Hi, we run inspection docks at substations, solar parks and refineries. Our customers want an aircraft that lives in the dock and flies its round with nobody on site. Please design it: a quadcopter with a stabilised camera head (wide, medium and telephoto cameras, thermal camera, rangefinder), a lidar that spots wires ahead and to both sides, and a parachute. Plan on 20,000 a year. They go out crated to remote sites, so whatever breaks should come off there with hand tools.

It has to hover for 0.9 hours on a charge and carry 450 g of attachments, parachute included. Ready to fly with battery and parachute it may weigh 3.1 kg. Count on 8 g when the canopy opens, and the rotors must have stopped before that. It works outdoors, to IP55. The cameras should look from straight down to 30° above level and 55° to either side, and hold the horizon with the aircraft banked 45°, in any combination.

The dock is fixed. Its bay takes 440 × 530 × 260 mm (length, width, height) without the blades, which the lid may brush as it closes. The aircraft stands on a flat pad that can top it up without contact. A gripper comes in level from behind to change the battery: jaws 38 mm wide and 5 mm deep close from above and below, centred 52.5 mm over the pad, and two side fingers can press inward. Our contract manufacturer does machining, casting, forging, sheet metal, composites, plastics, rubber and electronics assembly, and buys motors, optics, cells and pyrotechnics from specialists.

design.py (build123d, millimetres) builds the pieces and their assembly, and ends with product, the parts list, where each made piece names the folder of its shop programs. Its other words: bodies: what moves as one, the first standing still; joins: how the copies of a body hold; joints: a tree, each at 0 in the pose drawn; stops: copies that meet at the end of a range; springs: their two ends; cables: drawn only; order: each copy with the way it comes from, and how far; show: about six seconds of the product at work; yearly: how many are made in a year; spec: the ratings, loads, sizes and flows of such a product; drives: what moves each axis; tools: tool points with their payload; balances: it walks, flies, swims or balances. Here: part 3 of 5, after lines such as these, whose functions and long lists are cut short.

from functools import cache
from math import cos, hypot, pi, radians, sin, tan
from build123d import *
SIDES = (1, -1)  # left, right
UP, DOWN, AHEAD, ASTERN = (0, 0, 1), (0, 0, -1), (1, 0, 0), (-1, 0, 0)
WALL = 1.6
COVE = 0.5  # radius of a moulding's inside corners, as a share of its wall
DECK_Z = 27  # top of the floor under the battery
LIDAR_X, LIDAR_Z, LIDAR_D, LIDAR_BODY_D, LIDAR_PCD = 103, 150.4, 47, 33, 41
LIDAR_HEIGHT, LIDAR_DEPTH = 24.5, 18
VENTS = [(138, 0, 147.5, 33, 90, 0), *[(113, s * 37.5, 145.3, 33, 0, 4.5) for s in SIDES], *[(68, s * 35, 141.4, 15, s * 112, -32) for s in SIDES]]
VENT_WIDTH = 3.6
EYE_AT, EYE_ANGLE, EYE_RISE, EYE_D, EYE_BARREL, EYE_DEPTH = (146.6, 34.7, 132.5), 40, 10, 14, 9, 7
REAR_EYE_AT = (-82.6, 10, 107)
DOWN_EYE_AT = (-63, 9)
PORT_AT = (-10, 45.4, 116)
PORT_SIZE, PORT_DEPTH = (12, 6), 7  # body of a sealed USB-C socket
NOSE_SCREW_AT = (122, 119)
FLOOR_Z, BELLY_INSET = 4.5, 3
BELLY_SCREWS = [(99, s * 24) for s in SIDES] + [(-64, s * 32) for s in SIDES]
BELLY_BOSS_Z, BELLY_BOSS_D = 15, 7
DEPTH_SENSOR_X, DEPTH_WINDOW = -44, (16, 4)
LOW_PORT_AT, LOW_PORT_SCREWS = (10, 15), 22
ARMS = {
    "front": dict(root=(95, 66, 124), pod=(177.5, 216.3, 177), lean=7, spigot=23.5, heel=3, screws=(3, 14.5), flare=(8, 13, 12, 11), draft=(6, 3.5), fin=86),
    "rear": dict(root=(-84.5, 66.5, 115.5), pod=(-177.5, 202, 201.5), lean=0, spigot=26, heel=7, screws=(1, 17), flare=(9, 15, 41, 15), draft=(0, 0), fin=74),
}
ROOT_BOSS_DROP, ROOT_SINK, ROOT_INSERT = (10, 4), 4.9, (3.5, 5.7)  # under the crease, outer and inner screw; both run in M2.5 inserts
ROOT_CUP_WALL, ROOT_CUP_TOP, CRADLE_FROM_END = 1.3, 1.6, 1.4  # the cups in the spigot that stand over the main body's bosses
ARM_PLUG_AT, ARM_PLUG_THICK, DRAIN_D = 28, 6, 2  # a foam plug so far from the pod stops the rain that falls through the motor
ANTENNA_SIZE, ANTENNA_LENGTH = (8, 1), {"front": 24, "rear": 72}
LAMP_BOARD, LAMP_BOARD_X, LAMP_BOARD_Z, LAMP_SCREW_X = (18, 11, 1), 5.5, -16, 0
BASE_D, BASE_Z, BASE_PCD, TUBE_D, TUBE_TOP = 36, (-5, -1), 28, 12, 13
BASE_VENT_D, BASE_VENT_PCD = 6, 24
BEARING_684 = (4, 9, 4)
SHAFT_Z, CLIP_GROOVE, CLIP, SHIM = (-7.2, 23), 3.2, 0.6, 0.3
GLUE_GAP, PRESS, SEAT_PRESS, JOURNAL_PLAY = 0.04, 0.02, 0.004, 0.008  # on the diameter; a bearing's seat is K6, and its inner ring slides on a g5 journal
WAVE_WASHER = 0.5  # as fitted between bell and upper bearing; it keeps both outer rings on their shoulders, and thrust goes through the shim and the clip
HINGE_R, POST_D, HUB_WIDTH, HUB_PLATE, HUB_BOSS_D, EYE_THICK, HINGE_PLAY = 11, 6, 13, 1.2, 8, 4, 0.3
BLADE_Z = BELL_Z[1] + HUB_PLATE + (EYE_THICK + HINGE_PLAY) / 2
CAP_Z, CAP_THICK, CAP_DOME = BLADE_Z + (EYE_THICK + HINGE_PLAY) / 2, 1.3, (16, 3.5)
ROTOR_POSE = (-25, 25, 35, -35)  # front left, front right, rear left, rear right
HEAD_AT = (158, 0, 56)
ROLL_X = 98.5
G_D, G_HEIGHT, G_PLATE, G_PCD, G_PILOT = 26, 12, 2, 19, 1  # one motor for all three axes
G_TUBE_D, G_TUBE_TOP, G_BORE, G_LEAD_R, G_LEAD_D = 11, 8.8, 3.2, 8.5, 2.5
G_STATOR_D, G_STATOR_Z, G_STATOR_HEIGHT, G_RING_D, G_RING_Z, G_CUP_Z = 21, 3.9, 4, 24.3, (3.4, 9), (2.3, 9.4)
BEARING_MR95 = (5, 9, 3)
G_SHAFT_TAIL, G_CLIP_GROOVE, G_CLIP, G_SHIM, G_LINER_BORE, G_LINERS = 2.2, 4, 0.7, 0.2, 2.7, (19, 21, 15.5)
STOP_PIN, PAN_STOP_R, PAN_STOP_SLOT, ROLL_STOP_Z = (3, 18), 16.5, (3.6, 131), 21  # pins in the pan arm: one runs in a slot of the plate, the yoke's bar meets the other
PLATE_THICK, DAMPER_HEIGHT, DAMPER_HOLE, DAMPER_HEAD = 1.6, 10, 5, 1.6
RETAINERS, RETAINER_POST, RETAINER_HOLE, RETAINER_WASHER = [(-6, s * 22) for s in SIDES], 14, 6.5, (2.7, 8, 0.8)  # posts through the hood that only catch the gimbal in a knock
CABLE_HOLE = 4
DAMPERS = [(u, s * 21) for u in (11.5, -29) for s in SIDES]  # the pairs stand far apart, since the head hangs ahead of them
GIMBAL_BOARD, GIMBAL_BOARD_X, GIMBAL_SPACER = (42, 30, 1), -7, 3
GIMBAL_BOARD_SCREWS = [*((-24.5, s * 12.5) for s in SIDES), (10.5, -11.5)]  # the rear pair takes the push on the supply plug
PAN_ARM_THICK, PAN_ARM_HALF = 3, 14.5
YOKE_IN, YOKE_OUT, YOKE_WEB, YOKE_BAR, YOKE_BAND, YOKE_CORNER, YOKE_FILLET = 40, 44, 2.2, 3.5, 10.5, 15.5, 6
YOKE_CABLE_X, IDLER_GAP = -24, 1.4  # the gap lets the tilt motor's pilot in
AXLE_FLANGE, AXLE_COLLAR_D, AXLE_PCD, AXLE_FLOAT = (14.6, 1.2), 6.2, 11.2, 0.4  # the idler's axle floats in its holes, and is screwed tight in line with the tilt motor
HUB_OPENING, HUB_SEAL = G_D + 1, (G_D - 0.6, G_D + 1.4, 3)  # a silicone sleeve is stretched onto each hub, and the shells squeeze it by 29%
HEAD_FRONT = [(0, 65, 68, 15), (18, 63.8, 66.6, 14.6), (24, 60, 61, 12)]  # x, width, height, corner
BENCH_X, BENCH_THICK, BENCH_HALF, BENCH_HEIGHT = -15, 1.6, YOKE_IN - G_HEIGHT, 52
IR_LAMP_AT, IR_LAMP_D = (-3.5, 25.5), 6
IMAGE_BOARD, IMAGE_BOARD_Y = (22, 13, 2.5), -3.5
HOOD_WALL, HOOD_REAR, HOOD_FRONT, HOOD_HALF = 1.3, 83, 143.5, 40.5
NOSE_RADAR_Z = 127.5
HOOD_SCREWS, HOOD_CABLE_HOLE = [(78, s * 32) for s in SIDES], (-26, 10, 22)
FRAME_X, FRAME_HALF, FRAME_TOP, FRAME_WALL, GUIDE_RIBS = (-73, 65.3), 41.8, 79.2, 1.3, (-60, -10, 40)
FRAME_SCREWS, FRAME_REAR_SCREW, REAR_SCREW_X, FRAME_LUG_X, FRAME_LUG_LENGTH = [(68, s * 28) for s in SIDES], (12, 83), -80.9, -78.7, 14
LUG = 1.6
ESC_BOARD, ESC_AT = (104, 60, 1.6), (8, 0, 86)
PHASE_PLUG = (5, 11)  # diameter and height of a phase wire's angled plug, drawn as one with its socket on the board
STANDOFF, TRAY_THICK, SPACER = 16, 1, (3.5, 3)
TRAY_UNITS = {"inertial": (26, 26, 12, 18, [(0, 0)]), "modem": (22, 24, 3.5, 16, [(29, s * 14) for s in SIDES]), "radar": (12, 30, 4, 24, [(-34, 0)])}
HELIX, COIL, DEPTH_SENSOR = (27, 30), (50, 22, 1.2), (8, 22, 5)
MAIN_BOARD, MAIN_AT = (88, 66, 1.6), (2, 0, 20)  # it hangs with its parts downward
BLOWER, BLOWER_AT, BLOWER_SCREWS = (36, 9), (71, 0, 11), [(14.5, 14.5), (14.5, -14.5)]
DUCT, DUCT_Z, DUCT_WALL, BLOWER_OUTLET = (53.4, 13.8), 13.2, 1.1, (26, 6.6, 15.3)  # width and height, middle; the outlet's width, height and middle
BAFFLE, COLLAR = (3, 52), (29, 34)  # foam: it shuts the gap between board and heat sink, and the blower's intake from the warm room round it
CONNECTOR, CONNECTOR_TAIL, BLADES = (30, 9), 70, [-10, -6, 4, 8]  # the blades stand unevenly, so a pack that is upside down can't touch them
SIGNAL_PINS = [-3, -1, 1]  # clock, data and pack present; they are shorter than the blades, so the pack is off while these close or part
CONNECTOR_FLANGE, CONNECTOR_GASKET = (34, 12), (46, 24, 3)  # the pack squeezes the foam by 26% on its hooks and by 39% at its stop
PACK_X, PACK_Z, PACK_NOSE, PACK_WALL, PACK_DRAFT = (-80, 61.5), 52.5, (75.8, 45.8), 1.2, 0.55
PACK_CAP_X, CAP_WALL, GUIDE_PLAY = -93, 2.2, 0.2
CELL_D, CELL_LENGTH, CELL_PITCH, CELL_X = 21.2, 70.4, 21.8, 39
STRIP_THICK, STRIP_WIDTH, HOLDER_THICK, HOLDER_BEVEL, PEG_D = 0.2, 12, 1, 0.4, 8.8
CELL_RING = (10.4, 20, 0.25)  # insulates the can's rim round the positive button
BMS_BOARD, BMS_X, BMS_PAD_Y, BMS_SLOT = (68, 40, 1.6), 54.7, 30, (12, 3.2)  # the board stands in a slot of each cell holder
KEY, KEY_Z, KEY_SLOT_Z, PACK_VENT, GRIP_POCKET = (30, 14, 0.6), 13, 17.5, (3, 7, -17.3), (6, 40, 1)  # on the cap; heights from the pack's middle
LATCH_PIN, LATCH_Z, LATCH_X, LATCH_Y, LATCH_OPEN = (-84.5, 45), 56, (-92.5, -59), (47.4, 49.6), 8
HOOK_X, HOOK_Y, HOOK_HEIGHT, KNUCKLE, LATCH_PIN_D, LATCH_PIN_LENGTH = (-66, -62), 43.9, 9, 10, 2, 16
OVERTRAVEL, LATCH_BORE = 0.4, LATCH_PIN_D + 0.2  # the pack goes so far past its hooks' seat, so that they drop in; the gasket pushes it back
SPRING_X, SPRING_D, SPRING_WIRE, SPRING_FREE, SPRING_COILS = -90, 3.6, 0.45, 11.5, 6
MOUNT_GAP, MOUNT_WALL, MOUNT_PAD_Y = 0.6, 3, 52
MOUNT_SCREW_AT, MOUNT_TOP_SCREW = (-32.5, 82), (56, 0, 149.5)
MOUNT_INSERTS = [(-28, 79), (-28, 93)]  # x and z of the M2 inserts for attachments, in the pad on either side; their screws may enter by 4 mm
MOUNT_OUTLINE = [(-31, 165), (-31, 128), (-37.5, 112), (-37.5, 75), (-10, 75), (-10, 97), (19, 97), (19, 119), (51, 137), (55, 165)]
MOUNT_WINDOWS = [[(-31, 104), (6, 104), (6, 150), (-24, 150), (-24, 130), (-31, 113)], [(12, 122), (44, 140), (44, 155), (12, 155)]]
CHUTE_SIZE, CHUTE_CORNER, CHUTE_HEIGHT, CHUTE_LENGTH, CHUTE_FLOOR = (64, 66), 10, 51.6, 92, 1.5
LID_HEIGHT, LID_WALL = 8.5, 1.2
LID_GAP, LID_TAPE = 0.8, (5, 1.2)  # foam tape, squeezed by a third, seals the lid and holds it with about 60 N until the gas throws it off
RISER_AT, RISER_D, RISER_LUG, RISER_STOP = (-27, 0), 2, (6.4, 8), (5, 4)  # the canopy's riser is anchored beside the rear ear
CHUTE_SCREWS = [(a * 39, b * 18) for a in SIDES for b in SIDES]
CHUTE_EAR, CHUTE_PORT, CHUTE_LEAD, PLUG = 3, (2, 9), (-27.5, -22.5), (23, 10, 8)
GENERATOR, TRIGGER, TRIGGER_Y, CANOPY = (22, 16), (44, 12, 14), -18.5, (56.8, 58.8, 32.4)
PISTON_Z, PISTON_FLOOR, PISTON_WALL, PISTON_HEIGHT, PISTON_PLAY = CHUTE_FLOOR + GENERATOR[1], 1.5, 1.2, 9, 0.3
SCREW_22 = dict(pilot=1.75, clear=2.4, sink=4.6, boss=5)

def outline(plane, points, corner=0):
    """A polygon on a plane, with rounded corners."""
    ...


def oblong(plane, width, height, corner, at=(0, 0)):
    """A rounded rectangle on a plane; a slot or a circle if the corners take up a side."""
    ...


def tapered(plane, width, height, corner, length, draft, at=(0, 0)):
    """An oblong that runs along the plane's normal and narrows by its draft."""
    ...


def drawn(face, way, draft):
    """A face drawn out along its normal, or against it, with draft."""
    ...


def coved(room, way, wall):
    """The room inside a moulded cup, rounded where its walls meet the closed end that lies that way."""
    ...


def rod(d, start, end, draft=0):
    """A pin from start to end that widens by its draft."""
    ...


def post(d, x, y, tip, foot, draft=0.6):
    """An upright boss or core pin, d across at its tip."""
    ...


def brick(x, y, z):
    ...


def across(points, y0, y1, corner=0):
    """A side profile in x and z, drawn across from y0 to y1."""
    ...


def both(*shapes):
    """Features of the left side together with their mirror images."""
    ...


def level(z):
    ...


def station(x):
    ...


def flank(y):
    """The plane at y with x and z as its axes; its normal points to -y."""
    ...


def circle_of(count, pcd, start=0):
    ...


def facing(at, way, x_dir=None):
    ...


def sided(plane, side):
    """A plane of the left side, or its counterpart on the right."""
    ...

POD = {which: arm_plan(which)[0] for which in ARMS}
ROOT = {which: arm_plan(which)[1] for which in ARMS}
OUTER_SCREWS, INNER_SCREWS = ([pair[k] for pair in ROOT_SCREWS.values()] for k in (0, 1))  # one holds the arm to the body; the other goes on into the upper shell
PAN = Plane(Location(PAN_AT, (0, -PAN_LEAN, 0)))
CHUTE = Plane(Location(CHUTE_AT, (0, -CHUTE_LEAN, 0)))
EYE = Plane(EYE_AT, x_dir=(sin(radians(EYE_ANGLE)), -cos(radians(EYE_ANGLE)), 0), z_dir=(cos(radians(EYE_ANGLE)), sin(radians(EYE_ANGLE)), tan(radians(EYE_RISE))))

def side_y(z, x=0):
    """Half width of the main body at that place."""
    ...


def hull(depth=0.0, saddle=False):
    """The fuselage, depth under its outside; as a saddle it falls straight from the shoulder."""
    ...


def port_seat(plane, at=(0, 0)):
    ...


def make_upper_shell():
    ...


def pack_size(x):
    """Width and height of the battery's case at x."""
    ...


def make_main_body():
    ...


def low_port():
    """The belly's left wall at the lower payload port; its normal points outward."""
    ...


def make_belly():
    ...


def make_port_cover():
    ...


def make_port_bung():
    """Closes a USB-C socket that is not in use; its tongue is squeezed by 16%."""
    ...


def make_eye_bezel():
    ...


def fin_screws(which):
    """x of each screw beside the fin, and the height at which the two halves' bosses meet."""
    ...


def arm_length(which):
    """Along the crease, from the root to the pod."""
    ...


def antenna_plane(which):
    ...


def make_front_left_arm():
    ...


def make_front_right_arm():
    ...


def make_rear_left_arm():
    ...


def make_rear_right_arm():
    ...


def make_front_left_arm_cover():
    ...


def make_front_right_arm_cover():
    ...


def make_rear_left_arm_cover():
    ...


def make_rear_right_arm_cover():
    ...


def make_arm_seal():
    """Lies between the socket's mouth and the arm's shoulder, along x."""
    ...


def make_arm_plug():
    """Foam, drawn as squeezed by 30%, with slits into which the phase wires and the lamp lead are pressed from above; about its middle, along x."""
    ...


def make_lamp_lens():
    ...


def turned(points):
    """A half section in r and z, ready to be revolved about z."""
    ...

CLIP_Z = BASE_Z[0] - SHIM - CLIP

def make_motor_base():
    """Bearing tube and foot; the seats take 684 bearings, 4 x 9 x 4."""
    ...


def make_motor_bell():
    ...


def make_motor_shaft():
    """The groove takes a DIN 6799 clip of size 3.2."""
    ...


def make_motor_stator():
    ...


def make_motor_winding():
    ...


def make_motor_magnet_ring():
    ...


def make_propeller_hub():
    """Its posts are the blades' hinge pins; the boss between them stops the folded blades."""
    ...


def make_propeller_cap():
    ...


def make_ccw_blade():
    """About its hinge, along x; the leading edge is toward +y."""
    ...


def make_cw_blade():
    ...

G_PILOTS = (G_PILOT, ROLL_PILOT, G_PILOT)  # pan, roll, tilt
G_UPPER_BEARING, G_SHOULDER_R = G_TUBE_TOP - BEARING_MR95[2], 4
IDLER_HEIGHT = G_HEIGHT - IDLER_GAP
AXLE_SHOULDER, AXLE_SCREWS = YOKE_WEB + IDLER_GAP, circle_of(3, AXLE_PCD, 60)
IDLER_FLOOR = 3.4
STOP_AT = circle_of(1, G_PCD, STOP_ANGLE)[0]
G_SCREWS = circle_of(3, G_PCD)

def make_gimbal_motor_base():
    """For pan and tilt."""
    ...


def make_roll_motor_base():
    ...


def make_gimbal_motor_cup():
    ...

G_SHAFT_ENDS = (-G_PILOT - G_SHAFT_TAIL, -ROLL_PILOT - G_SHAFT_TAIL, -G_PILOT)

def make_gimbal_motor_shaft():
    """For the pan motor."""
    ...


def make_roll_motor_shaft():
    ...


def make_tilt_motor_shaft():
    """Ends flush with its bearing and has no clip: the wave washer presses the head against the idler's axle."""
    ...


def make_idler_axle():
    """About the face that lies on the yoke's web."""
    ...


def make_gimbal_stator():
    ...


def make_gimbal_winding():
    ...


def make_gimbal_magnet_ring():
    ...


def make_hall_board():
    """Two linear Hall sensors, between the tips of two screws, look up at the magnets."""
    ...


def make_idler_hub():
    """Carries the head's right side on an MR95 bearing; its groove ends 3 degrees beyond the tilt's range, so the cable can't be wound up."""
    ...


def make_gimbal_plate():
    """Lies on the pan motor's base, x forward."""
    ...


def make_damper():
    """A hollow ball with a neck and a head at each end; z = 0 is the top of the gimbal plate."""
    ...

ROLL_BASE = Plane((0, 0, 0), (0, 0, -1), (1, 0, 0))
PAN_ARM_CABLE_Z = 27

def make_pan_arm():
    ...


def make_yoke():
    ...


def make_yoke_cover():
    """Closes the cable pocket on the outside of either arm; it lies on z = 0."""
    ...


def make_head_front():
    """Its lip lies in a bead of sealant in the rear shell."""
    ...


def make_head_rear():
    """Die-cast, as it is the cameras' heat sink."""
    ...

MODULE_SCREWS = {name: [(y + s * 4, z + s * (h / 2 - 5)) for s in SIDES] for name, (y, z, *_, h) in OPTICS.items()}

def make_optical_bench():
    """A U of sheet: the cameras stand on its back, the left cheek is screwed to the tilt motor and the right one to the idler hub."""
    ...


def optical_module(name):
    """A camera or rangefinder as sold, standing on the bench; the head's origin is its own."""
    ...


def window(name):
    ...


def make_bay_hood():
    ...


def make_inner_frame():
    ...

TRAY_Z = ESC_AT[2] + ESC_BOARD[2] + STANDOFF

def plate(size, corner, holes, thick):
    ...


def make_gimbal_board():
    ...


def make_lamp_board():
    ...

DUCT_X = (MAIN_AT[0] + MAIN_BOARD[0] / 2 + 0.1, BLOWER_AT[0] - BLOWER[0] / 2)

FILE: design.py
def duct_body(depth):
    return tapered(station(DUCT_X[0]), DUCT[0] - 2 * depth, DUCT[1] - 2 * depth, 2 - depth, DUCT_X[1] - DUCT_X[0] - depth, 1, (0, DUCT_Z))


def make_air_duct():
    """Spreads the blower's air over the mouths of all the fins."""
    width, height, z = BLOWER_OUTLET
    with BuildPart() as duct:
        add(duct_body(0))
        add(coved(duct_body(DUCT_WALL), AHEAD, DUCT_WALL), mode=Mode.SUBTRACT)
        extrude(oblong(station(DUCT_X[1]), width, height, 1, (0, z)), -2 * DUCT_WALL, mode=Mode.SUBTRACT)
    return duct.part


def make_intake_collar():
    """A strip of foam, drawn as squeezed by 30%; the belly lamp's lead lies between its ends."""
    with BuildPart() as collar:
        with BuildSketch():
            Circle(COLLAR[1] / 2)
            Circle(COLLAR[0] / 2, mode=Mode.SUBTRACT)
            with Locations((0, -COLLAR[1] / 2)):
                Rectangle(1, 8, mode=Mode.SUBTRACT)
        extrude(amount=BLOWER_AT[2] - FLOOR_Z - WALL)
    return collar.part


# ======== Battery

def pack_body(depth):
    width, height = pack_size(PACK_X[0])
    return tapered(station(PACK_X[0]), width - 2 * depth, height - 2 * depth, 3 - depth / 2, PACK_X[1] - PACK_X[0] - depth, PACK_DRAFT, (0, PACK_Z))


def make_battery_case():
    with BuildPart() as case:
        add(pack_body(0))
        add(coved(pack_body(PACK_WALL), AHEAD, PACK_WALL), mode=Mode.SUBTRACT)
        extrude(oblong(station(PACK_X[1] - 2), CONNECTOR[0] + 0.4, CONNECTOR[1] + 0.4, 1.2, (0, PACK_Z)), 3, mode=Mode.SUBTRACT)
    return case.part


CAP_HALF = pack_size(PACK_X[0])[0] / 2


def cap_body(depth):
    width, height = pack_size(PACK_X[0])
    body = tapered(station(PACK_X[0]), width - 2 * depth, height - 2 * depth, 3.6 - depth, PACK_CAP_X - PACK_X[0] + depth, 1, (0, PACK_Z))
    return body.fillet(2.6 - depth, body.faces().sort_by(Axis.X)[0].edges()) if depth < 2 else body


def latch_pin_hole(d):
    return rod(d, (*LATCH_PIN, LATCH_Z - 60), (*LATCH_PIN, LATCH_Z + 60))


def grip_pocket(way):
    """In the cap's top (1) or underside (-1)."""
    length, width, depth = GRIP_POCKET
    floor = level(PACK_Z + way * (pack_size(PACK_X[0])[1] / 2 - depth))
    return tapered(floor, length, width, 2, way * 40, -1, ((PACK_CAP_X + PACK_X[0]) / 2 + 0.5, 0))


def make_battery_cap():
    """Closes the pack; its ears carry the latches, and the dock's gripper takes hold in its two pockets."""
    (px, py), (width, height) = LATCH_PIN, pack_size(PACK_X[0])
    with BuildPart() as cap:
        add(cap_body(0))
        add(tapered(station(PACK_X[0]), width - 2 * PACK_WALL - 0.1, height - 2 * PACK_WALL - 0.1, 2.4, 2, 1, (0, PACK_Z)))
        add([cap_body(CAP_WALL), tapered(station(PACK_X[0]), width - 2 * CAP_WALL, height - 2 * CAP_WALL, 1.4, 3, -0.6, (0, PACK_Z))], mode=Mode.SUBTRACT)
        for s in SIDES:
            ear = Solid.extrude(outline(level(LATCH_Z - 10), [(PACK_X[0] + 3, CAP_HALF - 1), (PACK_X[0] + 3, py + 2.3), (px - 2.2, py + 2.2), (px - 2.3, CAP_HALF - 1)], 2), (0, 0, 20))
            add(both(ear & tapered(station(PACK_X[0]), 2 * py + 20, 2.6, 0, -8, 0.6, (0, LATCH_Z + s * (KNUCKLE / 2 + 1.45)))))
        add(both(rod(SPRING_D - 2 * SPRING_WIRE - 0.2, (SPRING_X, CAP_HALF - 1, LATCH_Z), (SPRING_X, CAP_HALF + 1.8, LATCH_Z))))
        add([*both(latch_pin_hole(LATCH_PIN_D + GLUE_GAP)), *(grip_pocket(s) for s in SIDES)], mode=Mode.SUBTRACT)
        with BuildSketch(station(PACK_CAP_X)):
            with Locations((0, PACK_Z + KEY_SLOT_Z)):
                SlotOverall(10, 1.4)
            with Locations((0, PACK_Z + PACK_VENT[2])):
                Circle(PACK_VENT[0] / 2)
        extrude(amount=CAP_WALL, mode=Mode.SUBTRACT)
    return cap.part


def make_battery_latch():
    """About its pin, y outward. The hook has a 40 degree lead-in; the heel is its stop when shut, the tail's posts when open."""
    (px, py), (rear, front), (inner, outer) = LATCH_PIN, (x - LATCH_PIN[0] for x in LATCH_X), (y - LATCH_PIN[1] for y in LATCH_Y)
    wall = CAP_HALF - 0.02 - py
    tail = wall - 0.1 + (-rear - 1) * sin(radians(LATCH_OPEN)) + wall * (cos(radians(LATCH_OPEN)) - 1)
    h0, h1 = (x - px for x in HOOK_X)
    with BuildPart() as latch:
        extrude(outline(flank(outer), [(rear, -9), (rear + 6, -11.5), (front - 4, -9), (front, -6), (front, 6), (front - 4, 9), (rear + 6, 11.5), (rear, 9)], 2.5), outer - inner)
        chamfer(latch.edges().group_by(Axis.Y)[-1], 0.8)
        extrude(oblong(flank(outer + 1.2), 4, 12, 2, (rear + 4, 0)), 1.4)
        knuckle = [(-2.2, inner + 0.1), (-2.1, -2), (1.6, -2.4), (1.9, wall), (3.4, wall), (3.6, inner + 0.1)]
        hook = [(h0 - 0.04, inner + 0.1), (h0, HOOK_Y - py), (h0 + 0.8, HOOK_Y - py), (h1, HOOK_Y - py + 2.7), (h1, inner + 0.1)]
        for plan, height in ((knuckle, KNUCKLE), (hook, HOOK_HEIGHT)):
            add(Solid.extrude(outline(level(-height), plan), (0, 0, 2 * height)) & tapered(flank(inner + 0.1), 60, height, 0, 10, 0.6))
        add([rod(2, (rear + 2.2, tail, s * 4), (rear + 2.2, inner + 0.1, s * 4), 1) for s in SIDES])
        add(rod(SPRING_D - 2 * SPRING_WIRE - 0.2, (SPRING_X - px, inner - 1.8, 0), (SPRING_X - px, inner + 0.1, 0)))
        Cylinder(LATCH_BORE / 2, KNUCKLE, mode=Mode.SUBTRACT)
    return latch.part


SPRING_LENGTH = LATCH_Y[0] - CAP_HALF + 0.15


def make_latch_spring():
    with BuildPart() as spring:
        with BuildSketch():
            Circle(SPRING_D / 2)
            Circle(SPRING_D / 2 - SPRING_WIRE, mode=Mode.SUBTRACT)
        extrude(amount=SPRING_LENGTH)
    return spring.part


CELLS = [(CELL_X - k * CELL_PITCH, PACK_Z + s * CELL_PITCH / 2) for s in SIDES for k in range(6)]
HOLDER_X, HOLDER_HEIGHT, CELLS_REAR = CELL_X - 2.5 * CELL_PITCH, 39, CELL_X - 5 * CELL_PITCH - CELL_D / 2
STRIP_END, TERMINAL_TAB = 6, 7


def holder_bevel():
    """Keeps a cell holder's end clear of the case's rounded corner."""
    x, z = PACK_X[1] - PACK_WALL - HOLDER_X, HOLDER_BEVEL - HOLDER_THICK
    return across([(x - 2, z - 2), (x + 30, z - 2), (x + 30, z), (x, z)], -HOLDER_HEIGHT, HOLDER_HEIGHT)


def make_cell_holder():
    """Insulates one side of the cells; its hollow pegs space them, a slot holds the board, and its end stands against the nose of the case."""
    with BuildPart() as holder:
        nose = PACK_X[1] - PACK_WALL
        extrude(oblong(level(0), nose - CELLS_REAR, HOLDER_HEIGHT, 4, ((nose + CELLS_REAR) / 2 - HOLDER_X, 0)), -HOLDER_THICK)
        add(holder_bevel(), mode=Mode.SUBTRACT)
        add([post(PEG_D, k * CELL_PITCH, 0, 8, -0.5) for k in range(-2, 3)])
        add([post(PEG_D - 2, k * CELL_PITCH, 0, 7, -2) for k in range(-2, 3)], mode=Mode.SUBTRACT)
        (length, height), thick, at = BMS_SLOT, BMS_BOARD[2], (BMS_X + BMS_BOARD[2] / 2 - HOLDER_X, 0)
        add(tapered(level(0), thick + 2.1, length, 0, height, 1, at))
        add(tapered(level(CELL_LENGTH / 2 + STRIP_THICK - BMS_BOARD[0] / 2 - 0.05), thick + 0.1, length + 2, 0, height, -0.6, at), mode=Mode.SUBTRACT)
    return holder.part


LONG_STRIP = (3 * CELL_PITCH + 2 * STRIP_END, STRIP_WIDTH)
BRIDGE_STRIP = (CELL_PITCH + 2 * STRIP_END,) * 2
END_STRIP = (CELL_PITCH + 2 * STRIP_END + TERMINAL_TAB, STRIP_WIDTH)
STRIP_PILOT = 2.5


def make_long_strip():
    return plate(LONG_STRIP, 2, [(STRIP_PILOT, [(0, 0)])], STRIP_THICK)


def make_bridge_strip():
    return plate(BRIDGE_STRIP, 2, [(PEG_D + 1.2, [(0, 0)])], STRIP_THICK)


def make_end_strip():
    return plate(END_STRIP, 2, [(STRIP_PILOT, [(0, 0)])], STRIP_THICK)


# ======== Accessory mount and parachute, built on the parachute's base

def mount_blank():
    """The mount before the hull is taken out of it, in the aircraft's frame."""
    x, z = MOUNT_SCREW_AT
    with BuildPart() as mount:
        add([across(MOUNT_OUTLINE, -20, 20, 2), *both(drawn(outline(flank(20), MOUNT_OUTLINE, 2), (0, 40, 0), 0.8))])
        add(tapered(Plane((58, 0, 165), CHUTE.x_dir, CHUTE.z_dir), 30, 46, 5, -26, -1))
        add(hull(-MOUNT_GAP - MOUNT_WALL, True), mode=Mode.INTERSECT)
        add(both(tapered(flank(MOUNT_PAD_Y), 25, 20, 3, 3, -3, (-23.7, 86))))
        add([CHUTE.location * post(6, u, v, 0, -16, 1) for u, v in CHUTE_SCREWS])
        add([tapered(CHUTE, 2 * u, 1.4, 0, -16, -1, (0, v)) for u, v in CHUTE_SCREWS[:2]])
        add(post(8, *MOUNT_TOP_SCREW, MOUNT_TOP_SCREW[2] - 4, 10))
        add(both(*(drawn(outline(flank(60), points, 2.4), (0, -27, 0), 0.8) for points in MOUNT_WINDOWS), tapered(flank(54), 9, 12, 2, 12, 2, (-20, 86))), mode=Mode.SUBTRACT)
        add(both(rod(SPACER[0] + GLUE_GAP, (x, 40, z), (x, 60, z)), rod(SCREW_22["sink"], (x, side_y(z, x) + SPACER[1], z), (x, 60, z))), mode=Mode.SUBTRACT)
        add([CHUTE.location * post(SCREW_22["pilot"], u, v, -6.5, 1, 0) for u, v in CHUTE_SCREWS], mode=Mode.SUBTRACT)
        add(both(*(rod(3, (u, 40, v), (u, 60, v)) for u, v in MOUNT_INSERTS)), mode=Mode.SUBTRACT)
        add(post(SCREW_22["sink"] + 0.4, *MOUNT_TOP_SCREW, MOUNT_TOP_SCREW[2] + 2, 10), mode=Mode.SUBTRACT)
        add(rod(SCREW_22["clear"] + 0.4, Vector(MOUNT_TOP_SCREW) + CHUTE.z_dir, Vector(MOUNT_TOP_SCREW) - CHUTE.z_dir * 8), mode=Mode.SUBTRACT)
    return mount.part


def make_accessory_mount():
    with BuildPart() as mount:
        add(CHUTE.to_local_coords(mount_blank()))
        add(CHUTE.to_local_coords(hull(-MOUNT_GAP, True)), mode=Mode.SUBTRACT)
    return mount.part


def chute_ledge(depth):
    """The step in front of the canister, which is cored out from below."""
    front, half = CHUTE_LENGTH / 2 - depth, 27 - depth
    return Solid.make_loft([outline(level(z), [(25, -half + less), (front - back, -half + less), (front - back, half - less), (25, half - less)], 4 - depth).outer_wire()
                            for z, less, back in ((0, 0, 0), (6 - depth / 2, 0.3, 0.3), (10 - depth, 1, 4))], True)


def chute_port():
    x, z = CHUTE_PORT
    return Solid.extrude(port_seat(flank(-CHUTE_SIZE[1] / 2 + 4), (x, z)), (0, -50, 0))


def ledge_room():
    return chute_ledge(1.4) & tapered(level(-1), 30, 24, 0, 13, 1, (CHUTE_SIZE[0] / 2 + 15, 0))


def chute_room():
    return coved(tapered(level(CHUTE_FLOOR), CHUTE_SIZE[0] - 4.4, CHUTE_SIZE[1] - 4.4, CHUTE_CORNER - 2.2, CHUTE_HEIGHT, -0.55), DOWN, CHUTE_FLOOR)


def make_parachute_canister():
    with BuildPart() as canister:
        add(tapered(level(0), *CHUTE_SIZE, CHUTE_CORNER, CHUTE_HEIGHT, 0.55))
        add(chute_ledge(0))
        fillet(canister.edges(Select.NEW), COVE * CHUTE_FLOOR)
        extrude(oblong(level(0), 20, 46, 4, (10 - CHUTE_LENGTH / 2, 0)), CHUTE_EAR)
        fillet(canister.edges(Select.NEW), COVE * CHUTE_EAR)
        add([chute_room(), ledge_room(), chute_port()], mode=Mode.SUBTRACT)
        add(post(RISER_LUG[0], *RISER_AT, RISER_LUG[1], 1))
        add([tapered(level(CHUTE_EAR), 9, 10, 2.5, 9, -1, (x, y * 1.08)) for x, y in CHUTE_SCREWS if x > 0], mode=Mode.SUBTRACT)
        with BuildSketch(level(12)):
            with Locations(*CHUTE_SCREWS):
                Circle(SCREW_22["clear"] / 2)
            with Locations((38.5, 0)):
                SlotOverall(21, 3.5, rotation=90)
            with Locations(CHUTE_LEAD, RISER_AT):
                Circle(1.2)
        extrude(amount=-12, mode=Mode.SUBTRACT)
    return canister.part


def piston_body(depth):
    """About its underside."""
    less = 4.4 + PISTON_PLAY + 2 * depth - 2 * (PISTON_Z - CHUTE_FLOOR) * tan(radians(0.55))
    floor = PISTON_FLOOR * depth / PISTON_WALL
    return tapered(level(floor), CHUTE_SIZE[0] - less, CHUTE_SIZE[1] - less, CHUTE_CORNER - less / 2, PISTON_HEIGHT - floor, -0.55)


def make_parachute_piston():
    """Keeps the hot gas from the canopy and throws it out; the riser passes through it, so it isn't lost."""
    with BuildPart() as piston:
        add(piston_body(0))
        add(coved(piston_body(PISTON_WALL), DOWN, PISTON_FLOOR), mode=Mode.SUBTRACT)
        add(post(RISER_D + 0.2, *RISER_AT, -1, PISTON_FLOOR + 1, 0), mode=Mode.SUBTRACT)
    return piston.part


def lid_body(depth):
    """About the canister's rim."""
    less = 2 * (CHUTE_HEIGHT - LID_HEIGHT + LID_WALL) * tan(radians(0.55)) - 2 * (LID_WALL + LID_GAP - depth)
    body = tapered(level(LID_WALL - LID_HEIGHT), CHUTE_SIZE[0] - less, CHUTE_SIZE[1] - less, CHUTE_CORNER - less / 2, LID_HEIGHT - depth, 0.55)
    return body if depth else body.chamfer(1, None, body.faces().sort_by(Axis.Z)[-1].edges())


def make_lid_tape():
    """Round the canister, just under its rim."""
    (width, thick), top = LID_TAPE, CHUTE_HEIGHT - 1
    less = 2 * (top - width) * tan(radians(0.55))
    with BuildPart() as tape:
        for more, mode in ((2 * thick - less, Mode.ADD), (-less, Mode.SUBTRACT)):
            add(tapered(level(top - width), CHUTE_SIZE[0] + more, CHUTE_SIZE[1] + more, CHUTE_CORNER + more / 2, width, 0.55), mode=mode)
    return tape.part


def make_parachute_lid():
    with BuildPart() as lid:
        add(lid_body(0))
        add(coved(lid_body(LID_WALL), UP, LID_WALL), mode=Mode.SUBTRACT)
    return lid.part


# ======== Bought parts

def turned_part(points):
    with BuildPart() as part:
        revolve(turned(points))
    return part.part


def ring(bore, outside, height):
    return turned_part([(bore / 2, 0), (outside / 2, 0), (outside / 2, height), (bore / 2, height)])


def pan_screw(d, length, head, height, tip, taper):
    """With a cross recess; the head stands on z = 0."""
    with BuildPart() as screw:
        revolve(turned([(0, -length), (tip / 2, -length), (d / 2, taper - length), (d / 2, 0), (head / 2, 0), (head / 2, 0.5 * height), (0.32 * head, height), (0, height)]))
        with BuildSketch(level(height)):
            Rectangle(0.5 * head, 0.12 * head)
            Rectangle(0.12 * head, 0.5 * head)
        extrude(amount=-0.55 * height, mode=Mode.SUBTRACT)
    return screw.part


def tapping_screw(d, length):
    return pan_screw(d, length, 1.9 * d, 0.83 * d, 0.2 * d, 0.8 * d)


def machine_screw(d, length):
    """ISO 7045."""
    return pan_screw(d, length, 2 * d, 0.8 * d, 0.75 * d, 0.12 * d)


def socket_screw(length, head, key):
    """M2.5; head lists the radii and heights of its head."""
    with BuildPart() as screw:
        revolve(turned([(0, -length), (0.95, -length), (1.25, 0.3 - length), (1.25, 0), *head, (0, head[-1][1])]))
        with BuildSketch(level(head[-1][1])):
            RegularPolygon(key / 2, 6, major_radius=False)
        extrude(amount=-0.55 * head[-1][1], mode=Mode.SUBTRACT)
    return screw.part


def dowel(d, length):
    """ISO 2338."""
    return turned_part([(0, 0), (0.4 * d, 0), (d / 2, d / 10), (d / 2, length - d / 10), (0.4 * d, length), (0, length)])


def bearing_rings(bore, outside, width):
    """The balls are drawn as a ridge in the outer ring that runs in the inner ring's raceway"""
    race, depth = (bore + 0.32 * (outside - bore)) / 2, 0.35
    track = lambda gap: [(race + gap - down * depth, width / 2 + along * (0.55 - gap)) for down, along in ((0, -1), (1, -0.8), (1, 0.8), (0, 1))]
    broken = lambda r, edge, gap: [(r + edge, 0), (race + gap, 0), *track(gap), (race + gap, width), (r + edge, width), (r, width - 0.15), (r, 0.15)]
    return turned_part(broken(bore / 2, 0.15, 0)), turned_part(broken(outside / 2, -0.15, 0.05))


def e_clip(groove, outside, thick):
    """DIN 6799."""
    jaw = 0.42 * groove
    with BuildPart() as clip:
        with BuildSketch():
            Circle(outside / 2)
            Circle(groove / 2, mode=Mode.SUBTRACT)
            Polygon((0, -jaw), (0.28 * groove, -jaw), (1.25 * groove, -1.5 * jaw), (1.25 * groove, 1.5 * jaw), (0.28 * groove, jaw), (0, jaw), align=None, mode=Mode.SUBTRACT)
        extrude(amount=thick)
    return clip.part


def make_lock_nut():
    """ISO 10511, M2."""
    with BuildPart() as nut:
        with BuildSketch():
            RegularPolygon(2, 6, major_radius=False)
        extrude(amount=1.6)
        revolve(turned([(1, 1.6), (1.9, 1.6), (1.6, 2.2), (1, 2.2)]))
        Hole(1)
    return nut.part


def make_motor_grommet():
    r, (low, high) = BASE_VENT_D / 2, BASE_Z
    return turned_part([(r - 1, low - 1), (r, low - 1), (r + 0.8, low - 0.4), (r + 0.8, low), (r, low), (r, high), (r + 0.8, high), (r + 0.8, high + 0.4), (r, high + 1), (r - 1, high + 1)])


def threaded_insert(d, outside, length):
    return turned_part([(d / 2, -length), (outside / 2, -length), (outside / 2, 0), (d / 2, 0)])


def make_standoff():
    with BuildPart() as standoff:
        with BuildSketch():
            RegularPolygon(2, 6, major_radius=False)
        extrude(amount=STANDOFF)
        add(post(2, 0, 0, -5, 0, 0))
        add(post(2, 0, 0, STANDOFF - 5, STANDOFF, 0), mode=Mode.SUBTRACT)
    return standoff.part


def make_lidar():
    r = LIDAR_D / 2
    with BuildPart() as lidar:
        with BuildSketch(Plane.XZ):
            with BuildLine():
                Polyline((13.2, LIDAR_HEIGHT - 2), (13.2, LIDAR_HEIGHT - 0.8), (12.4, LIDAR_HEIGHT), (0, LIDAR_HEIGHT), (0, -LIDAR_DEPTH), (LIDAR_BODY_D / 2, -LIDAR_DEPTH),
                         (LIDAR_BODY_D / 2, 0), (r, 0), (r, 3.5), (r - 0.6, 4))
                RadiusArc((r - 0.6, 4), (13.2, LIDAR_HEIGHT - 2), -r)
            make_face()
        revolve()
        add([post(2, x, y, 0, 4.5, 0) for x, y in circle_of(3, LIDAR_PCD)], mode=Mode.SUBTRACT)
    return lidar.part


def make_fisheye():
    """Its bezel lies on z = 0, and it looks along z."""
    with BuildPart() as eye:
        with BuildSketch(Plane.XZ):
            with BuildLine():
                Polyline((0, 3.4), (0, -EYE_DEPTH), (EYE_BARREL / 2, -EYE_DEPTH), (EYE_BARREL / 2, 0), (EYE_D / 2, 0), (EYE_D / 2, 0.8), (EYE_D / 2 - 0.8, 1.6), (4.8, 1.6))
                RadiusArc((4.8, 1.6), (0, 3.4), -7.3)
            make_face()
        revolve()
    return eye.part


def lamp(d, behind, dome):
    return turned_part([(0, -behind), (d / 2, -behind), (d / 2, 0), (0.42 * d, 0.6 * dome), (0.22 * d, dome), (0, dome)])


def make_usb_socket():
    """USB-C; its face is z = 0."""
    with BuildPart() as socket:
        extrude(oblong(level(0), *PORT_SIZE, PORT_SIZE[1] / 2), -PORT_DEPTH)
        extrude(oblong(level(0), 8.4, 2.6, 1.3), -6.2, mode=Mode.SUBTRACT)
    return socket.part


def make_usb_plug():
    """USB-C, angled."""
    length, width, height = PLUG
    with BuildPart() as plug:
        extrude(oblong(level(0), length, width, 2.5), height)
        fillet(plug.edges().group_by(Axis.Z)[-1], 1.5)
        extrude(oblong(level(0), 8.4, 2.6, 1.3), -6)
    return plug.part


def unit(length, width, height, span=0, corner=1.5):
    """A closed module that stands on z = 0, with two M2 holes in its underside."""
    with BuildPart() as module:
        extrude(oblong(level(0), length, width, corner), height)
        if span:
            add([post(2, 0, s * span / 2, 0, 3, 0) for s in SIDES], mode=Mode.SUBTRACT)
    return module.part


def make_depth_sensor():
    with BuildPart() as sensor:
        add(unit(*DEPTH_SENSOR))
        extrude(oblong(level(0), *DEPTH_WINDOW[::-1], DEPTH_WINDOW[1] / 2), -WALL)
    return sensor.part


def make_blower():
    """It draws in from below and blows toward -x."""
    size, height = BLOWER
    with BuildPart() as blower:
        extrude(oblong(level(0), size, size, 3), height)
        add([post(size - 8, 0, 0, 0, height - 1, 0), brick((-size, 0), (-13, 13), (1, height - 1)), *(post(SCREW_22["clear"], x, y, 0, height, 0) for x, y in BLOWER_SCREWS)], mode=Mode.SUBTRACT)
        add(post(13, 0, 0, 2.5, height, 0))
        with BuildSketch(level(2.5)):
            with PolarLocations(9.5, 17):
                Rectangle(7, 0.5, rotation=25)
        extrude(amount=height - 4)
    return blower.part


FRAME_NOSE = FRAME_X[1] - (PACK_Z - DECK_Z) * tan(radians(0.6))


def make_battery_plug():
    """Snaps into the frame's window from inside; its flange is the pack's stop."""
    (width, height), face = CONNECTOR, PACK_X[1] + OVERTRAVEL
    with BuildPart() as plug:
        extrude(oblong(station(face), *CONNECTOR_FLANGE, 1.5), FRAME_NOSE - FRAME_WALL - 0.07 - face)
        extrude(oblong(station(face), width, height, 1), CONNECTOR_TAIL - face)
        add(both(Solid.extrude(outline(level(-2), [(FRAME_NOSE + 0.05, width / 2 - 1), (FRAME_NOSE + 0.05, width / 2 + 0.5), (FRAME_NOSE + 2.5, width / 2 - 0.1), (FRAME_NOSE + 2.5, width / 2 - 1)]), (0, 0, 4))))
        add([brick((face - 4, face), (y - 0.4, y + 0.4), (-3, 3)) for y in BLADES])
        add([brick((face - 2.5, face), (y - 0.25, y + 0.25), (-1, 1)) for y in SIGNAL_PINS])
    return plug.part


def make_battery_socket():
    with BuildPart() as socket:
        extrude(oblong(station(BMS_X + BMS_BOARD[2]), *CONNECTOR, 1), PACK_X[1] - 0.2 - BMS_X - BMS_BOARD[2])
        add([brick((PACK_X[1] - 4.4, PACK_X[1]), (y - 0.55, y + 0.55), (-3.3, 3.3)) for y in BLADES], mode=Mode.SUBTRACT)
        add([brick((PACK_X[1] - 3, PACK_X[1]), (y - 0.4, y + 0.4), (-1.3, 1.3)) for y in SIGNAL_PINS], mode=Mode.SUBTRACT)
    return socket.part


def make_cell():
    """21700, about its middle."""
    r, h = CELL_D / 2, CELL_LENGTH / 2
    return turned_part([(0, -h), (r - 0.5, -h), (r, 0.5 - h), (r, h - 0.8), (r - 0.5, h - 0.3), (5, h - 0.3), (5, h), (0, h)])


def make_cell_pad():
    """Foam between the cap and the last cells, drawn as squeezed by 36%."""
    return unit(60, 30, CELLS_REAR - PACK_CAP_X - CAP_WALL, corner=3)


def vent_filter(length):
    """A cord of open-cell foam along x, drawn as squeezed by 28% in its slot."""
    with BuildPart() as cord:
        revolve(oblong(Plane.XY, length, VENT_WIDTH, VENT_WIDTH / 2).split(Plane.XZ), Axis.X)
    return cord.part


def make_canopy():
    with BuildPart() as canopy:
        add(unit(*CANOPY, corner=CHUTE_CORNER - 3.2))
        fillet(canopy.edges().filter_by(Plane.XY), 3)
    return canopy.part


# ======== Where each copy sits

FLIP = Rot(180, 0, 0)
ROTORS = [(which, side) for which in ARMS for side in SIDES]
ROTOR_NAMES = [f"{which} {'left' if side > 0 else 'right'}" for which, side in ROTORS]
SPIN = (-1, 1, 1, -1)  # 1 is anticlockwise from above
POD_PLANES = [sided(POD[which], side) for which, side in ROTORS]
PODS = [plane.location for plane in POD_PLANES]
HUBS = [pod * Rot(0, 0, angle) for pod, angle in zip(PODS, ROTOR_POSE)]
HINGES = [[hub * Rot(0, 0, angle) * Pos(HINGE_R, 0, BLADE_Z) for angle in (0, 180)] for hub in HUBS]
MOTOR_BEARINGS = [pod * Pos(0, 0, z) for pod in PODS for z in (BASE_Z[0], TUBE_TOP - BEARING_684[2])]

HEAD = Pos(*HEAD_AT)
PAN_ARM = Pos(ROLL_X, 0, HEAD_AT[2])
GIMBAL_MOTORS = [PAN.location * Pos(0, 0, G_HEIGHT) * FLIP, PAN_ARM * ROLL_BASE.location, HEAD * flank(YOKE_IN).location]  # pan, roll, tilt
IDLER = HEAD * flank(-BENCH_HALF).location
AXLE = HEAD * Pos(0, -YOKE_IN - YOKE_WEB, 0) * Rot(-90, 0, 0)
GIMBAL_BEARINGS = [motor * Pos(0, 0, z) for motor, pilot in zip(GIMBAL_MOTORS, G_PILOTS) for z in (-pilot, G_UPPER_BEARING)] + [IDLER * Pos(0, 0, IDLER_HEIGHT - BEARING_MR95[2])]
PLATE_TOP = PAN.offset(G_HEIGHT + PLATE_THICK)
GIMBAL_BOARD_TOP = PLATE_TOP.offset(GIMBAL_SPACER + GIMBAL_BOARD[2])

TRAY = Pos(ESC_AT[0], 0, TRAY_Z)
TRAY_TOP = TRAY * Pos(0, 0, TRAY_THICK)
MAIN_FACE = MAIN_AT[2] - MAIN_BOARD[2]
SINK_Z = MAIN_FACE - SPACER[1]
BELLY_FLOOR = FLOOR_Z + WALL
NOSE_RADAR = Location((HOOD_FRONT + 1.2 - (NOSE_RADAR_Z - DECK_Z) * tan(radians(0.7)), 0, NOSE_RADAR_Z), (0, 90 - 0.7, 0))
EYES = ([sided(EYE, s).location for s in SIDES] + [facing((REAR_EYE_AT[0], s * REAR_EYE_AT[1], REAR_EYE_AT[2]), ASTERN) for s in SIDES]
        + [facing((DOWN_EYE_AT[0], s * DOWN_EYE_AT[1], FLOOR_Z), DOWN) for s in SIDES])

HIGH_PORTS = [facing((PORT_AT[0], s * (PORT_AT[1] + 1), PORT_AT[2]), (0, s, 0), AHEAD) for s in SIDES]
LOW_PORTS = [sided(low_port(), s).location for s in SIDES]
CANISTER_PORT = CHUTE.location * facing((CHUTE_PORT[0], -CHUTE_SIZE[1] / 2, CHUTE_PORT[1]), (0, -1, 0), ASTERN)
LATCHES = [Pos(LATCH_PIN[0], s * LATCH_PIN[1], LATCH_Z) * Rot(90 - s * 90, 0, 0) for s in SIDES]
FILTERS = [Pos(x, y, z - VENT_WIDTH / 2) * Rot(0, 0, angle) * Rot(0, -slope, 0) for x, y, z, _, angle, slope in VENTS]
SPRING_SEAT = LATCH_Y[0] - SPRING_LENGTH


def on_cells(k, row, side, shift=0):
    """A strip on the cells' ends, k pitches behind the first and row half pitches above the pack's middle."""
    return facing((CELL_X - k * CELL_PITCH + shift, side * CELL_LENGTH / 2, PACK_Z + row * CELL_PITCH / 2), (0, side, 0), AHEAD)


def cell_place(number):
    """Neighbouring pairs lie head to tail."""
    (x, z), plus_left = CELLS[number], (number % 6 // 2 + number // 6) % 2 == 0
    return facing((x, 0, z), (0, 1 if plus_left else -1, 0))


def round_motor(place, z, flip=False):
    """The three screws of a gimbal motor, their heads at z on its axis."""
    return [place * Pos(x, y, z) * (FLIP if flip else Pos()) for x, y in G_SCREWS]


if __name__ == "__main__":
    motor_base, motor_bell, motor_shaft = make_motor_base(), make_motor_bell(), make_motor_shaft()
    motor_stator, motor_winding, motor_magnet_ring = make_motor_stator(), make_motor_winding(), make_motor_magnet_ring()
    motor_inner_ring, motor_outer_ring = bearing_rings(*BEARING_684)
    shim, clip, motor_grommet, arm_plug = ring(BEARING_684[0] + 0.05, 5.5, SHIM), e_clip(CLIP_GROOVE, 7, CLIP), make_motor_grommet(), make_arm_plug()
    propeller_hub, propeller_cap, ccw_blade, cw_blade = make_propeller_hub(), make_propeller_cap(), make_ccw_blade(), make_cw_blade()
    arm_seal, lamp_lens, lamp_board, eye_bezel = make_arm_seal(), make_lamp_lens(), make_lamp_board(), make_eye_bezel()
    short_antenna, long_antenna = (unit(*ANTENNA_SIZE, ANTENNA_LENGTH[which], corner=0) for which in ARMS)
    gimbal_motor_base, gimbal_motor_cup = make_gimbal_motor_base(), make_gimbal_motor_cup()
    gimbal_stator, gimbal_winding, gimbal_magnet_ring, hall_board = make_gimbal_stator(), make_gimbal_winding(), make_gimbal_magnet_ring(), make_hall_board()
    gimbal_inner_ring, gimbal_outer_ring = bearing_rings(*BEARING_MR95)
    gimbal_shim, gimbal_wave_washer = (ring(BEARING_MR95[0] + 0.05, 6.2, thick) for thick in (G_SHIM, G_CUP_Z[1] - G_TUBE_TOP))
    wave_washer, hub_seal, stop_pin, cell_ring = ring(BEARING_684[0] + 0.05, 5.5, WAVE_WASHER), ring(*HUB_SEAL), dowel(*STOP_PIN), ring(*CELL_RING)
    shaft_liner, roll_liner, tilt_liner = (ring(G_LINER_BORE, G_BORE - GLUE_GAP, length) for length in G_LINERS)
    gimbal_clip, retainer_post, retainer_washer, lock_nut = e_clip(G_CLIP_GROOVE, 9, G_CLIP), ring(2.3, SPACER[0], RETAINER_POST), ring(*RETAINER_WASHER), make_lock_nut()
    lead_sleeve, cable_sleeve = ring(G_LEAD_D - 1, G_LEAD_D, G_PLATE + PLATE_THICK), ring(CABLE_HOLE - 1, CABLE_HOLE, PAN_ARM_THICK)
    damper, yoke_cover, port_cover, fisheye, usb_socket, usb_plug = make_damper(), make_yoke_cover(), make_port_cover(), make_fisheye(), make_usb_socket(), make_usb_plug()
    inertial_unit, modem, radar = (unit(*TRAY_UNITS[name][:4]) for name in TRAY_UNITS)
    cell, cell_holder, long_strip, end_strip, battery_latch, latch_spring = make_cell(), make_cell_holder(), make_long_strip(), make_end_strip(), make_battery_latch(), make_latch_spring()
    long_filter, short_filter = (vent_filter(length / cos(radians(slope)) - 0.4) for _, _, _, length, _, slope in (VENTS[0], VENTS[-1]))
    insert, standoff, spacer, board_spacer, latch_pin = threaded_insert(2, 3, 4), make_standoff(), ring(2.3, *SPACER), ring(1.7, 3, GIMBAL_SPACER), dowel(LATCH_PIN_D, LATCH_PIN_LENGTH)
    tapping_17x5, tapping_17x8 = (tapping_screw(1.7, length) for length in (5, 8))
    tapping_22x8, tapping_22x12, tapping_22x14 = (tapping_screw(2.2, length) for length in (8, 12, 14))
    m16x4, m16x5, m16x6 = (machine_screw(1.6, length) for length in (4, 5, 6))
    m2x3, m2x5, m2x6, m2x20 = (machine_screw(2, length) for length in (3, 5, 6, 20))
    root_insert, axle_screw = threaded_insert(2.5, *ROOT_INSERT), pan_screw(1.6, 3, 3.2, 0.5, 1.2, 0.2)
    motor_screw = socket_screw(6, [(2.25, 0), (2.25, 2.25), (2.05, 2.5)], 2)
    phase_plug = unit(PHASE_PLUG[0], PHASE_PLUG[0], PHASE_PLUG[1], corner=PHASE_PLUG[0] / 2)
    root_screw, propeller_screw = (socket_screw(length, [(2.35, 0), (2.35, 0.2), (2.15, 0.56), (1.6, 1.1), (0.95, 1.4)], 1.5) for length in (8, 10))
    assembly = Compound(children=[
        Location() * make_main_body(),  # Main body-1
        Location() * make_upper_shell(),  # Upper shell-1
        Location() * make_belly(),  # Belly-1
        Location() * make_bay_hood(),  # Bay hood-1
        Location() * make_inner_frame(),  # Inner frame-1
        *[facing((p.X, s * p.Y, p.Z - WALL), DOWN) * root_screw for p in OUTER_SCREWS + INNER_SCREWS for s in SIDES],  # Root screw
        *[facing((p.X, s * p.Y, p.Z + lift), DOWN) * root_insert for screws, lift in ((OUTER_SCREWS, 0), (INNER_SCREWS, ROOT_CUP_TOP)) for p in screws for s in SIDES],  # Root insert
        *[facing((x, y, BELLY_BOSS_Z - WALL), DOWN) * tapping_22x8 for x, y in BELLY_SCREWS],  # Belly screw
        *[Pos(x, y, DECK_Z + LUG) * tapping_22x8 for x, y in FRAME_SCREWS + HOOD_SCREWS],  # Deck screw
        *[facing((REAR_SCREW_X, s * FRAME_REAR_SCREW[0], FRAME_REAR_SCREW[1]), ASTERN) * tapping_22x8 for s in SIDES],  # Rear screw
        *[facing((NOSE_SCREW_AT[0], s * (side_y(*NOSE_SCREW_AT[::-1]) - 0.6), NOSE_SCREW_AT[1]), (0, s, 0)) * tapping_17x5 for s in SIDES],  # Nose screw
        *[port * port_cover for port in LOW_PORTS],  # Port cover
        *[port * Pos(s * LOW_PORT_SCREWS / 2, 0, 1) * tapping_17x5 for port in LOW_PORTS for s in SIDES],  # Port screw
        *[port * usb_socket for port in (*HIGH_PORTS, *LOW_PORTS, CANISTER_PORT)],  # Port socket
        HIGH_PORTS[0] * make_port_bung(),  # Port bung-1
        *[place * long_filter for place in FILTERS[:3]],  # Long vent filter
        *[place * short_filter for place in FILTERS[3:]],  # Short vent filter

        PODS[0] * make_front_left_arm(),  # Front left arm-1
        PODS[1] * make_front_right_arm(),  # Front right arm-1
        PODS[2] * make_rear_left_arm(),  # Rear left arm-1
        PODS[3] * make_rear_right_arm(),  # Rear right arm-1
        PODS[0] * make_front_left_arm_cover(),  # Front left arm cover-1
        PODS[1] * make_front_right_arm_cover(),  # Front right arm cover-1
        PODS[2] * make_rear_left_arm_cover(),  # Rear left arm cover-1
        PODS[3] * make_rear_right_arm_cover(),  # Rear right arm cover-1
        *[sided(ROOT[which], side).location * arm_seal for which, side in ROTORS],  # Arm seal
        *[sided(ROOT[which], side).location * Pos(arm_length(which) - ARM_PLUG_AT + ARM_PLUG_THICK / 2) * Rot(0, 0, 180 * ((which == "front") != (side > 0))) * arm_plug for which, side in ROTORS],  # Arm plug
        *[pod * Pos(x, 0, z - 1.4) * FLIP * tapping_17x5 for pod, (which, _) in zip(PODS, ROTORS) for x, z in fin_screws(which)],  # Arm screw
        *[pod * sided(antenna_plane("front"), s).location * short_antenna for pod, s in zip(PODS[:2], SIDES)],  # Short antenna
        *[pod * sided(antenna_plane("rear"), s).location * long_antenna for pod, s in zip(PODS[2:], SIDES)],  # Long antenna
        *[pod * lamp_lens for pod in PODS],  # Lamp lens
        *[pod * Pos(LAMP_BOARD_X, 0, LAMP_BOARD_Z) * FLIP * lamp_board for pod in PODS],  # Lamp board
        *[pod * Pos(LAMP_SCREW_X, 0, LAMP_BOARD_Z) * tapping_17x5 for pod in PODS],  # Lamp screw

        *[pod * motor_base for pod in PODS],  # Motor base
        *[pod * Pos(-BASE_VENT_PCD / 2) * motor_grommet for pod in PODS],  # Motor grommet
        *[pod * motor_stator for pod in PODS],  # Motor stator
        *[pod * motor_winding for pod in PODS],  # Motor winding
        *[hub * motor_magnet_ring for hub in HUBS],  # Motor magnet ring
        *[hub * motor_bell for hub in HUBS],  # Motor bell
        *[hub * motor_shaft for hub in HUBS],  # Motor shaft
        *[place * motor_outer_ring for place in MOTOR_BEARINGS],  # Motor bearing outer ring
        *[place * motor_inner_ring for place in MOTOR_BEARINGS],  # Motor bearing inner ring
        *[hub * Pos(0, 0, BASE_Z[0] - SHIM) * shim for hub in HUBS],  # Shim
        *[hub * Pos(0, 0, TUBE_TOP) * wave_washer for hub in HUBS],  # Wave washer
        *[hub * Pos(0, 0, CLIP_Z) * clip for hub in HUBS],  # Clip
        *[pod * Pos(x, y, BASE_Z[0] - 2) * FLIP * motor_screw for pod in PODS for x, y in circle_of(4, BASE_PCD, 45)],  # Motor screw
        *[hub * propeller_hub for hub in HUBS],  # Propeller hub
        *[hub * propeller_cap for hub in HUBS],  # Propeller cap
        *[hinge * ccw_blade for pair, spin in zip(HINGES, SPIN) if spin > 0 for hinge in pair],  # Anticlockwise blade
        *[hinge * cw_blade for pair, spin in zip(HINGES, SPIN) if spin < 0 for hinge in pair],  # Clockwise blade
        *[hub * Pos(s * HINGE_R, 0, CAP_Z + CAP_THICK) * propeller_screw for hub in HUBS for s in SIDES],  # Propeller screw

        PAN.offset(G_HEIGHT).location * make_gimbal_plate(),  # Gimbal plate-1
        *[PLATE_TOP.location * Pos(u, v) * damper for u, v in DAMPERS],  # Damper
        *[PLATE_TOP.location * Pos(u, v) * retainer_post for u, v in RETAINERS],  # Retainer post
        *[PLATE_TOP.location * Pos(u, v, RETAINER_POST) * retainer_washer for u, v in RETAINERS],  # Retainer washer
        *[PLATE_TOP.location * Pos(u, v, RETAINER_POST + RETAINER_WASHER[2]) * m2x20 for u, v in RETAINERS],  # Retainer screw
        *[PLATE_TOP.location * Pos(u, v, -PLATE_THICK) * FLIP * lock_nut for u, v in RETAINERS],  # Retainer nut
        *[PLATE_TOP.location * Pos(u, v) * board_spacer for u, v in GIMBAL_BOARD_SCREWS],  # Board spacer
        PLATE_TOP.location * Pos(GIMBAL_BOARD_X, 0, GIMBAL_SPACER) * make_gimbal_board(),  # Gimbal board-1
        *[GIMBAL_BOARD_TOP.location * Pos(u, v) * m16x6 for u, v in GIMBAL_BOARD_SCREWS],  # Gimbal board screw
        *[motor * gimbal_motor_base for motor in GIMBAL_MOTORS[::2]],  # Gimbal motor base
        GIMBAL_MOTORS[1] * make_roll_motor_base(),  # Roll motor base-1
        *[motor * hall_board for motor in GIMBAL_MOTORS],  # Hall sensor
        *[motor * gimbal_stator for motor in GIMBAL_MOTORS],  # Gimbal stator
        *[motor * gimbal_winding for motor in GIMBAL_MOTORS],  # Gimbal winding
        *[motor * gimbal_magnet_ring for motor in GIMBAL_MOTORS],  # Gimbal magnet ring
        *[motor * gimbal_motor_cup for motor in GIMBAL_MOTORS],  # Gimbal motor cup
        *[motor * Pos(0, 0, G_TUBE_TOP) * gimbal_wave_washer for motor in GIMBAL_MOTORS],  # Gimbal wave washer
        *[motor * Pos(0, 0, -pilot - G_SHIM) * gimbal_shim for motor, pilot in zip(GIMBAL_MOTORS[:2], G_PILOTS)],  # Gimbal shim
        *[motor * Pos(0, 0, -pilot - G_SHIM - G_CLIP) * Rot(0, 0, 90) * gimbal_clip for motor, pilot in zip(GIMBAL_MOTORS[:2], G_PILOTS)],  # Gimbal clip
        GIMBAL_MOTORS[0] * make_gimbal_motor_shaft(),  # Gimbal motor shaft-1
        GIMBAL_MOTORS[0] * Pos(0, 0, G_SHAFT_ENDS[0]) * shaft_liner,  # Shaft liner-1
        GIMBAL_MOTORS[1] * make_roll_motor_shaft(),  # Roll motor shaft-1
        GIMBAL_MOTORS[1] * Pos(0, 0, G_SHAFT_ENDS[1]) * roll_liner,  # Roll liner-1
        GIMBAL_MOTORS[2] * make_tilt_motor_shaft(),  # Tilt motor shaft-1
        GIMBAL_MOTORS[2] * Pos(0, 0, G_SHAFT_ENDS[2]) * tilt_liner,  # Tilt liner-1
        *[motor * Pos(-G_LEAD_R, 0, G_PLATE) * FLIP * lead_sleeve for motor in GIMBAL_MOTORS],  # Lead sleeve
        *[place * cable_sleeve for place in (PAN_ARM * facing((0, 0, PAN_ARM_CABLE_Z), ASTERN), HEAD * facing((YOKE_CABLE_X + 0.5, YOKE_IN + YOKE_WEB, 0), (0, -1, 0)))],  # Cable sleeve
        *[place * gimbal_outer_ring for place in GIMBAL_BEARINGS],  # Gimbal bearing outer ring
        *[place * gimbal_inner_ring for place in GIMBAL_BEARINGS],  # Gimbal bearing inner ring
        PAN_ARM * make_pan_arm(),  # Pan arm-1
        HEAD * make_yoke(),  # Yoke-1
        *[HEAD * facing((0, s * YOKE_OUT, 0), (0, s, 0), AHEAD) * yoke_cover for s in SIDES],  # Yoke cover
        IDLER * make_idler_hub(),  # Idler hub-1
        AXLE * make_idler_axle(),  # Idler axle-1
        *[AXLE * Pos(x, y, -AXLE_FLANGE[1]) * FLIP * axle_screw for x, y in AXLE_SCREWS],  # Axle screw
        HEAD * facing((STOP_AT[0], -YOKE_IN - YOKE_WEB, STOP_AT[1]), (0, -1, 0)) * m2x5,  # Stop screw-1
        *[place * stop_pin for place in (PAN.location * Pos(-PAN_STOP_R, 0, -PAN_ARM_THICK), PAN_ARM * facing((-PAN_ARM_THICK, 0, ROLL_STOP_Z), AHEAD))],  # Stop pin
        *[place * m16x4 for place in round_motor(GIMBAL_MOTORS[0], -PLATE_THICK, True)],  # Pan base screw
        *[place * m16x5 for place in round_motor(GIMBAL_MOTORS[0], G_HEIGHT + PAN_ARM_THICK)],  # Pan cup screw
        *[place * m16x5 for place in round_motor(GIMBAL_MOTORS[1], -PAN_ARM_THICK, True)],  # Roll base screw
        *[place * m16x6 for place in round_motor(GIMBAL_MOTORS[1], G_HEIGHT + YOKE_BAR)],  # Roll cup screw
        *[place * m16x4 for place in round_motor(GIMBAL_MOTORS[2], -YOKE_WEB, True)],  # Tilt base screw
        *[place * m16x4 for place in round_motor(GIMBAL_MOTORS[2], G_HEIGHT + BENCH_THICK)],  # Tilt cup screw
        *[place * m16x5 for place in round_motor(IDLER * Rot(0, 0, 60), IDLER_FLOOR)],  # Idler screw

        HEAD * make_optical_bench(),  # Optical bench-1
        HEAD * make_head_front(),  # Head front-1
        HEAD * make_head_rear(),  # Head rear-1
        *[HEAD * facing((0, s * (BENCH_HALF + 2), 0), (0, s, 0)) * hub_seal for s in SIDES],  # Hub seal
        HEAD * optical_module("tele"),  # Telephoto camera-1
        HEAD * optical_module("thermal"),  # Thermal camera-1
        HEAD * optical_module("rangefinder"),  # Rangefinder-1
        HEAD * optical_module("medium"),  # Medium camera-1
        HEAD * optical_module("wide"),  # Wide camera-1
        HEAD * window("tele"),  # Telephoto window-1
        HEAD * window("thermal"),  # Thermal window-1
        HEAD * window("rangefinder"),  # Rangefinder window-1
        HEAD * window("medium"),  # Medium window-1
        HEAD * window("wide"),  # Wide window-1
        HEAD * facing((HEAD_FRONT[-1][0], *IR_LAMP_AT), AHEAD) * lamp(IR_LAMP_D, 6, 0.6),  # Infrared lamp-1
        HEAD * facing((BENCH_X, IMAGE_BOARD_Y, 0), ASTERN, (0, 1, 0)) * unit(*IMAGE_BOARD),  # Camera bridge-1
        *[HEAD * facing((BENCH_X, y, z), ASTERN) * m16x4 for y, z in sum(MODULE_SCREWS.values(), [])],  # Camera screw
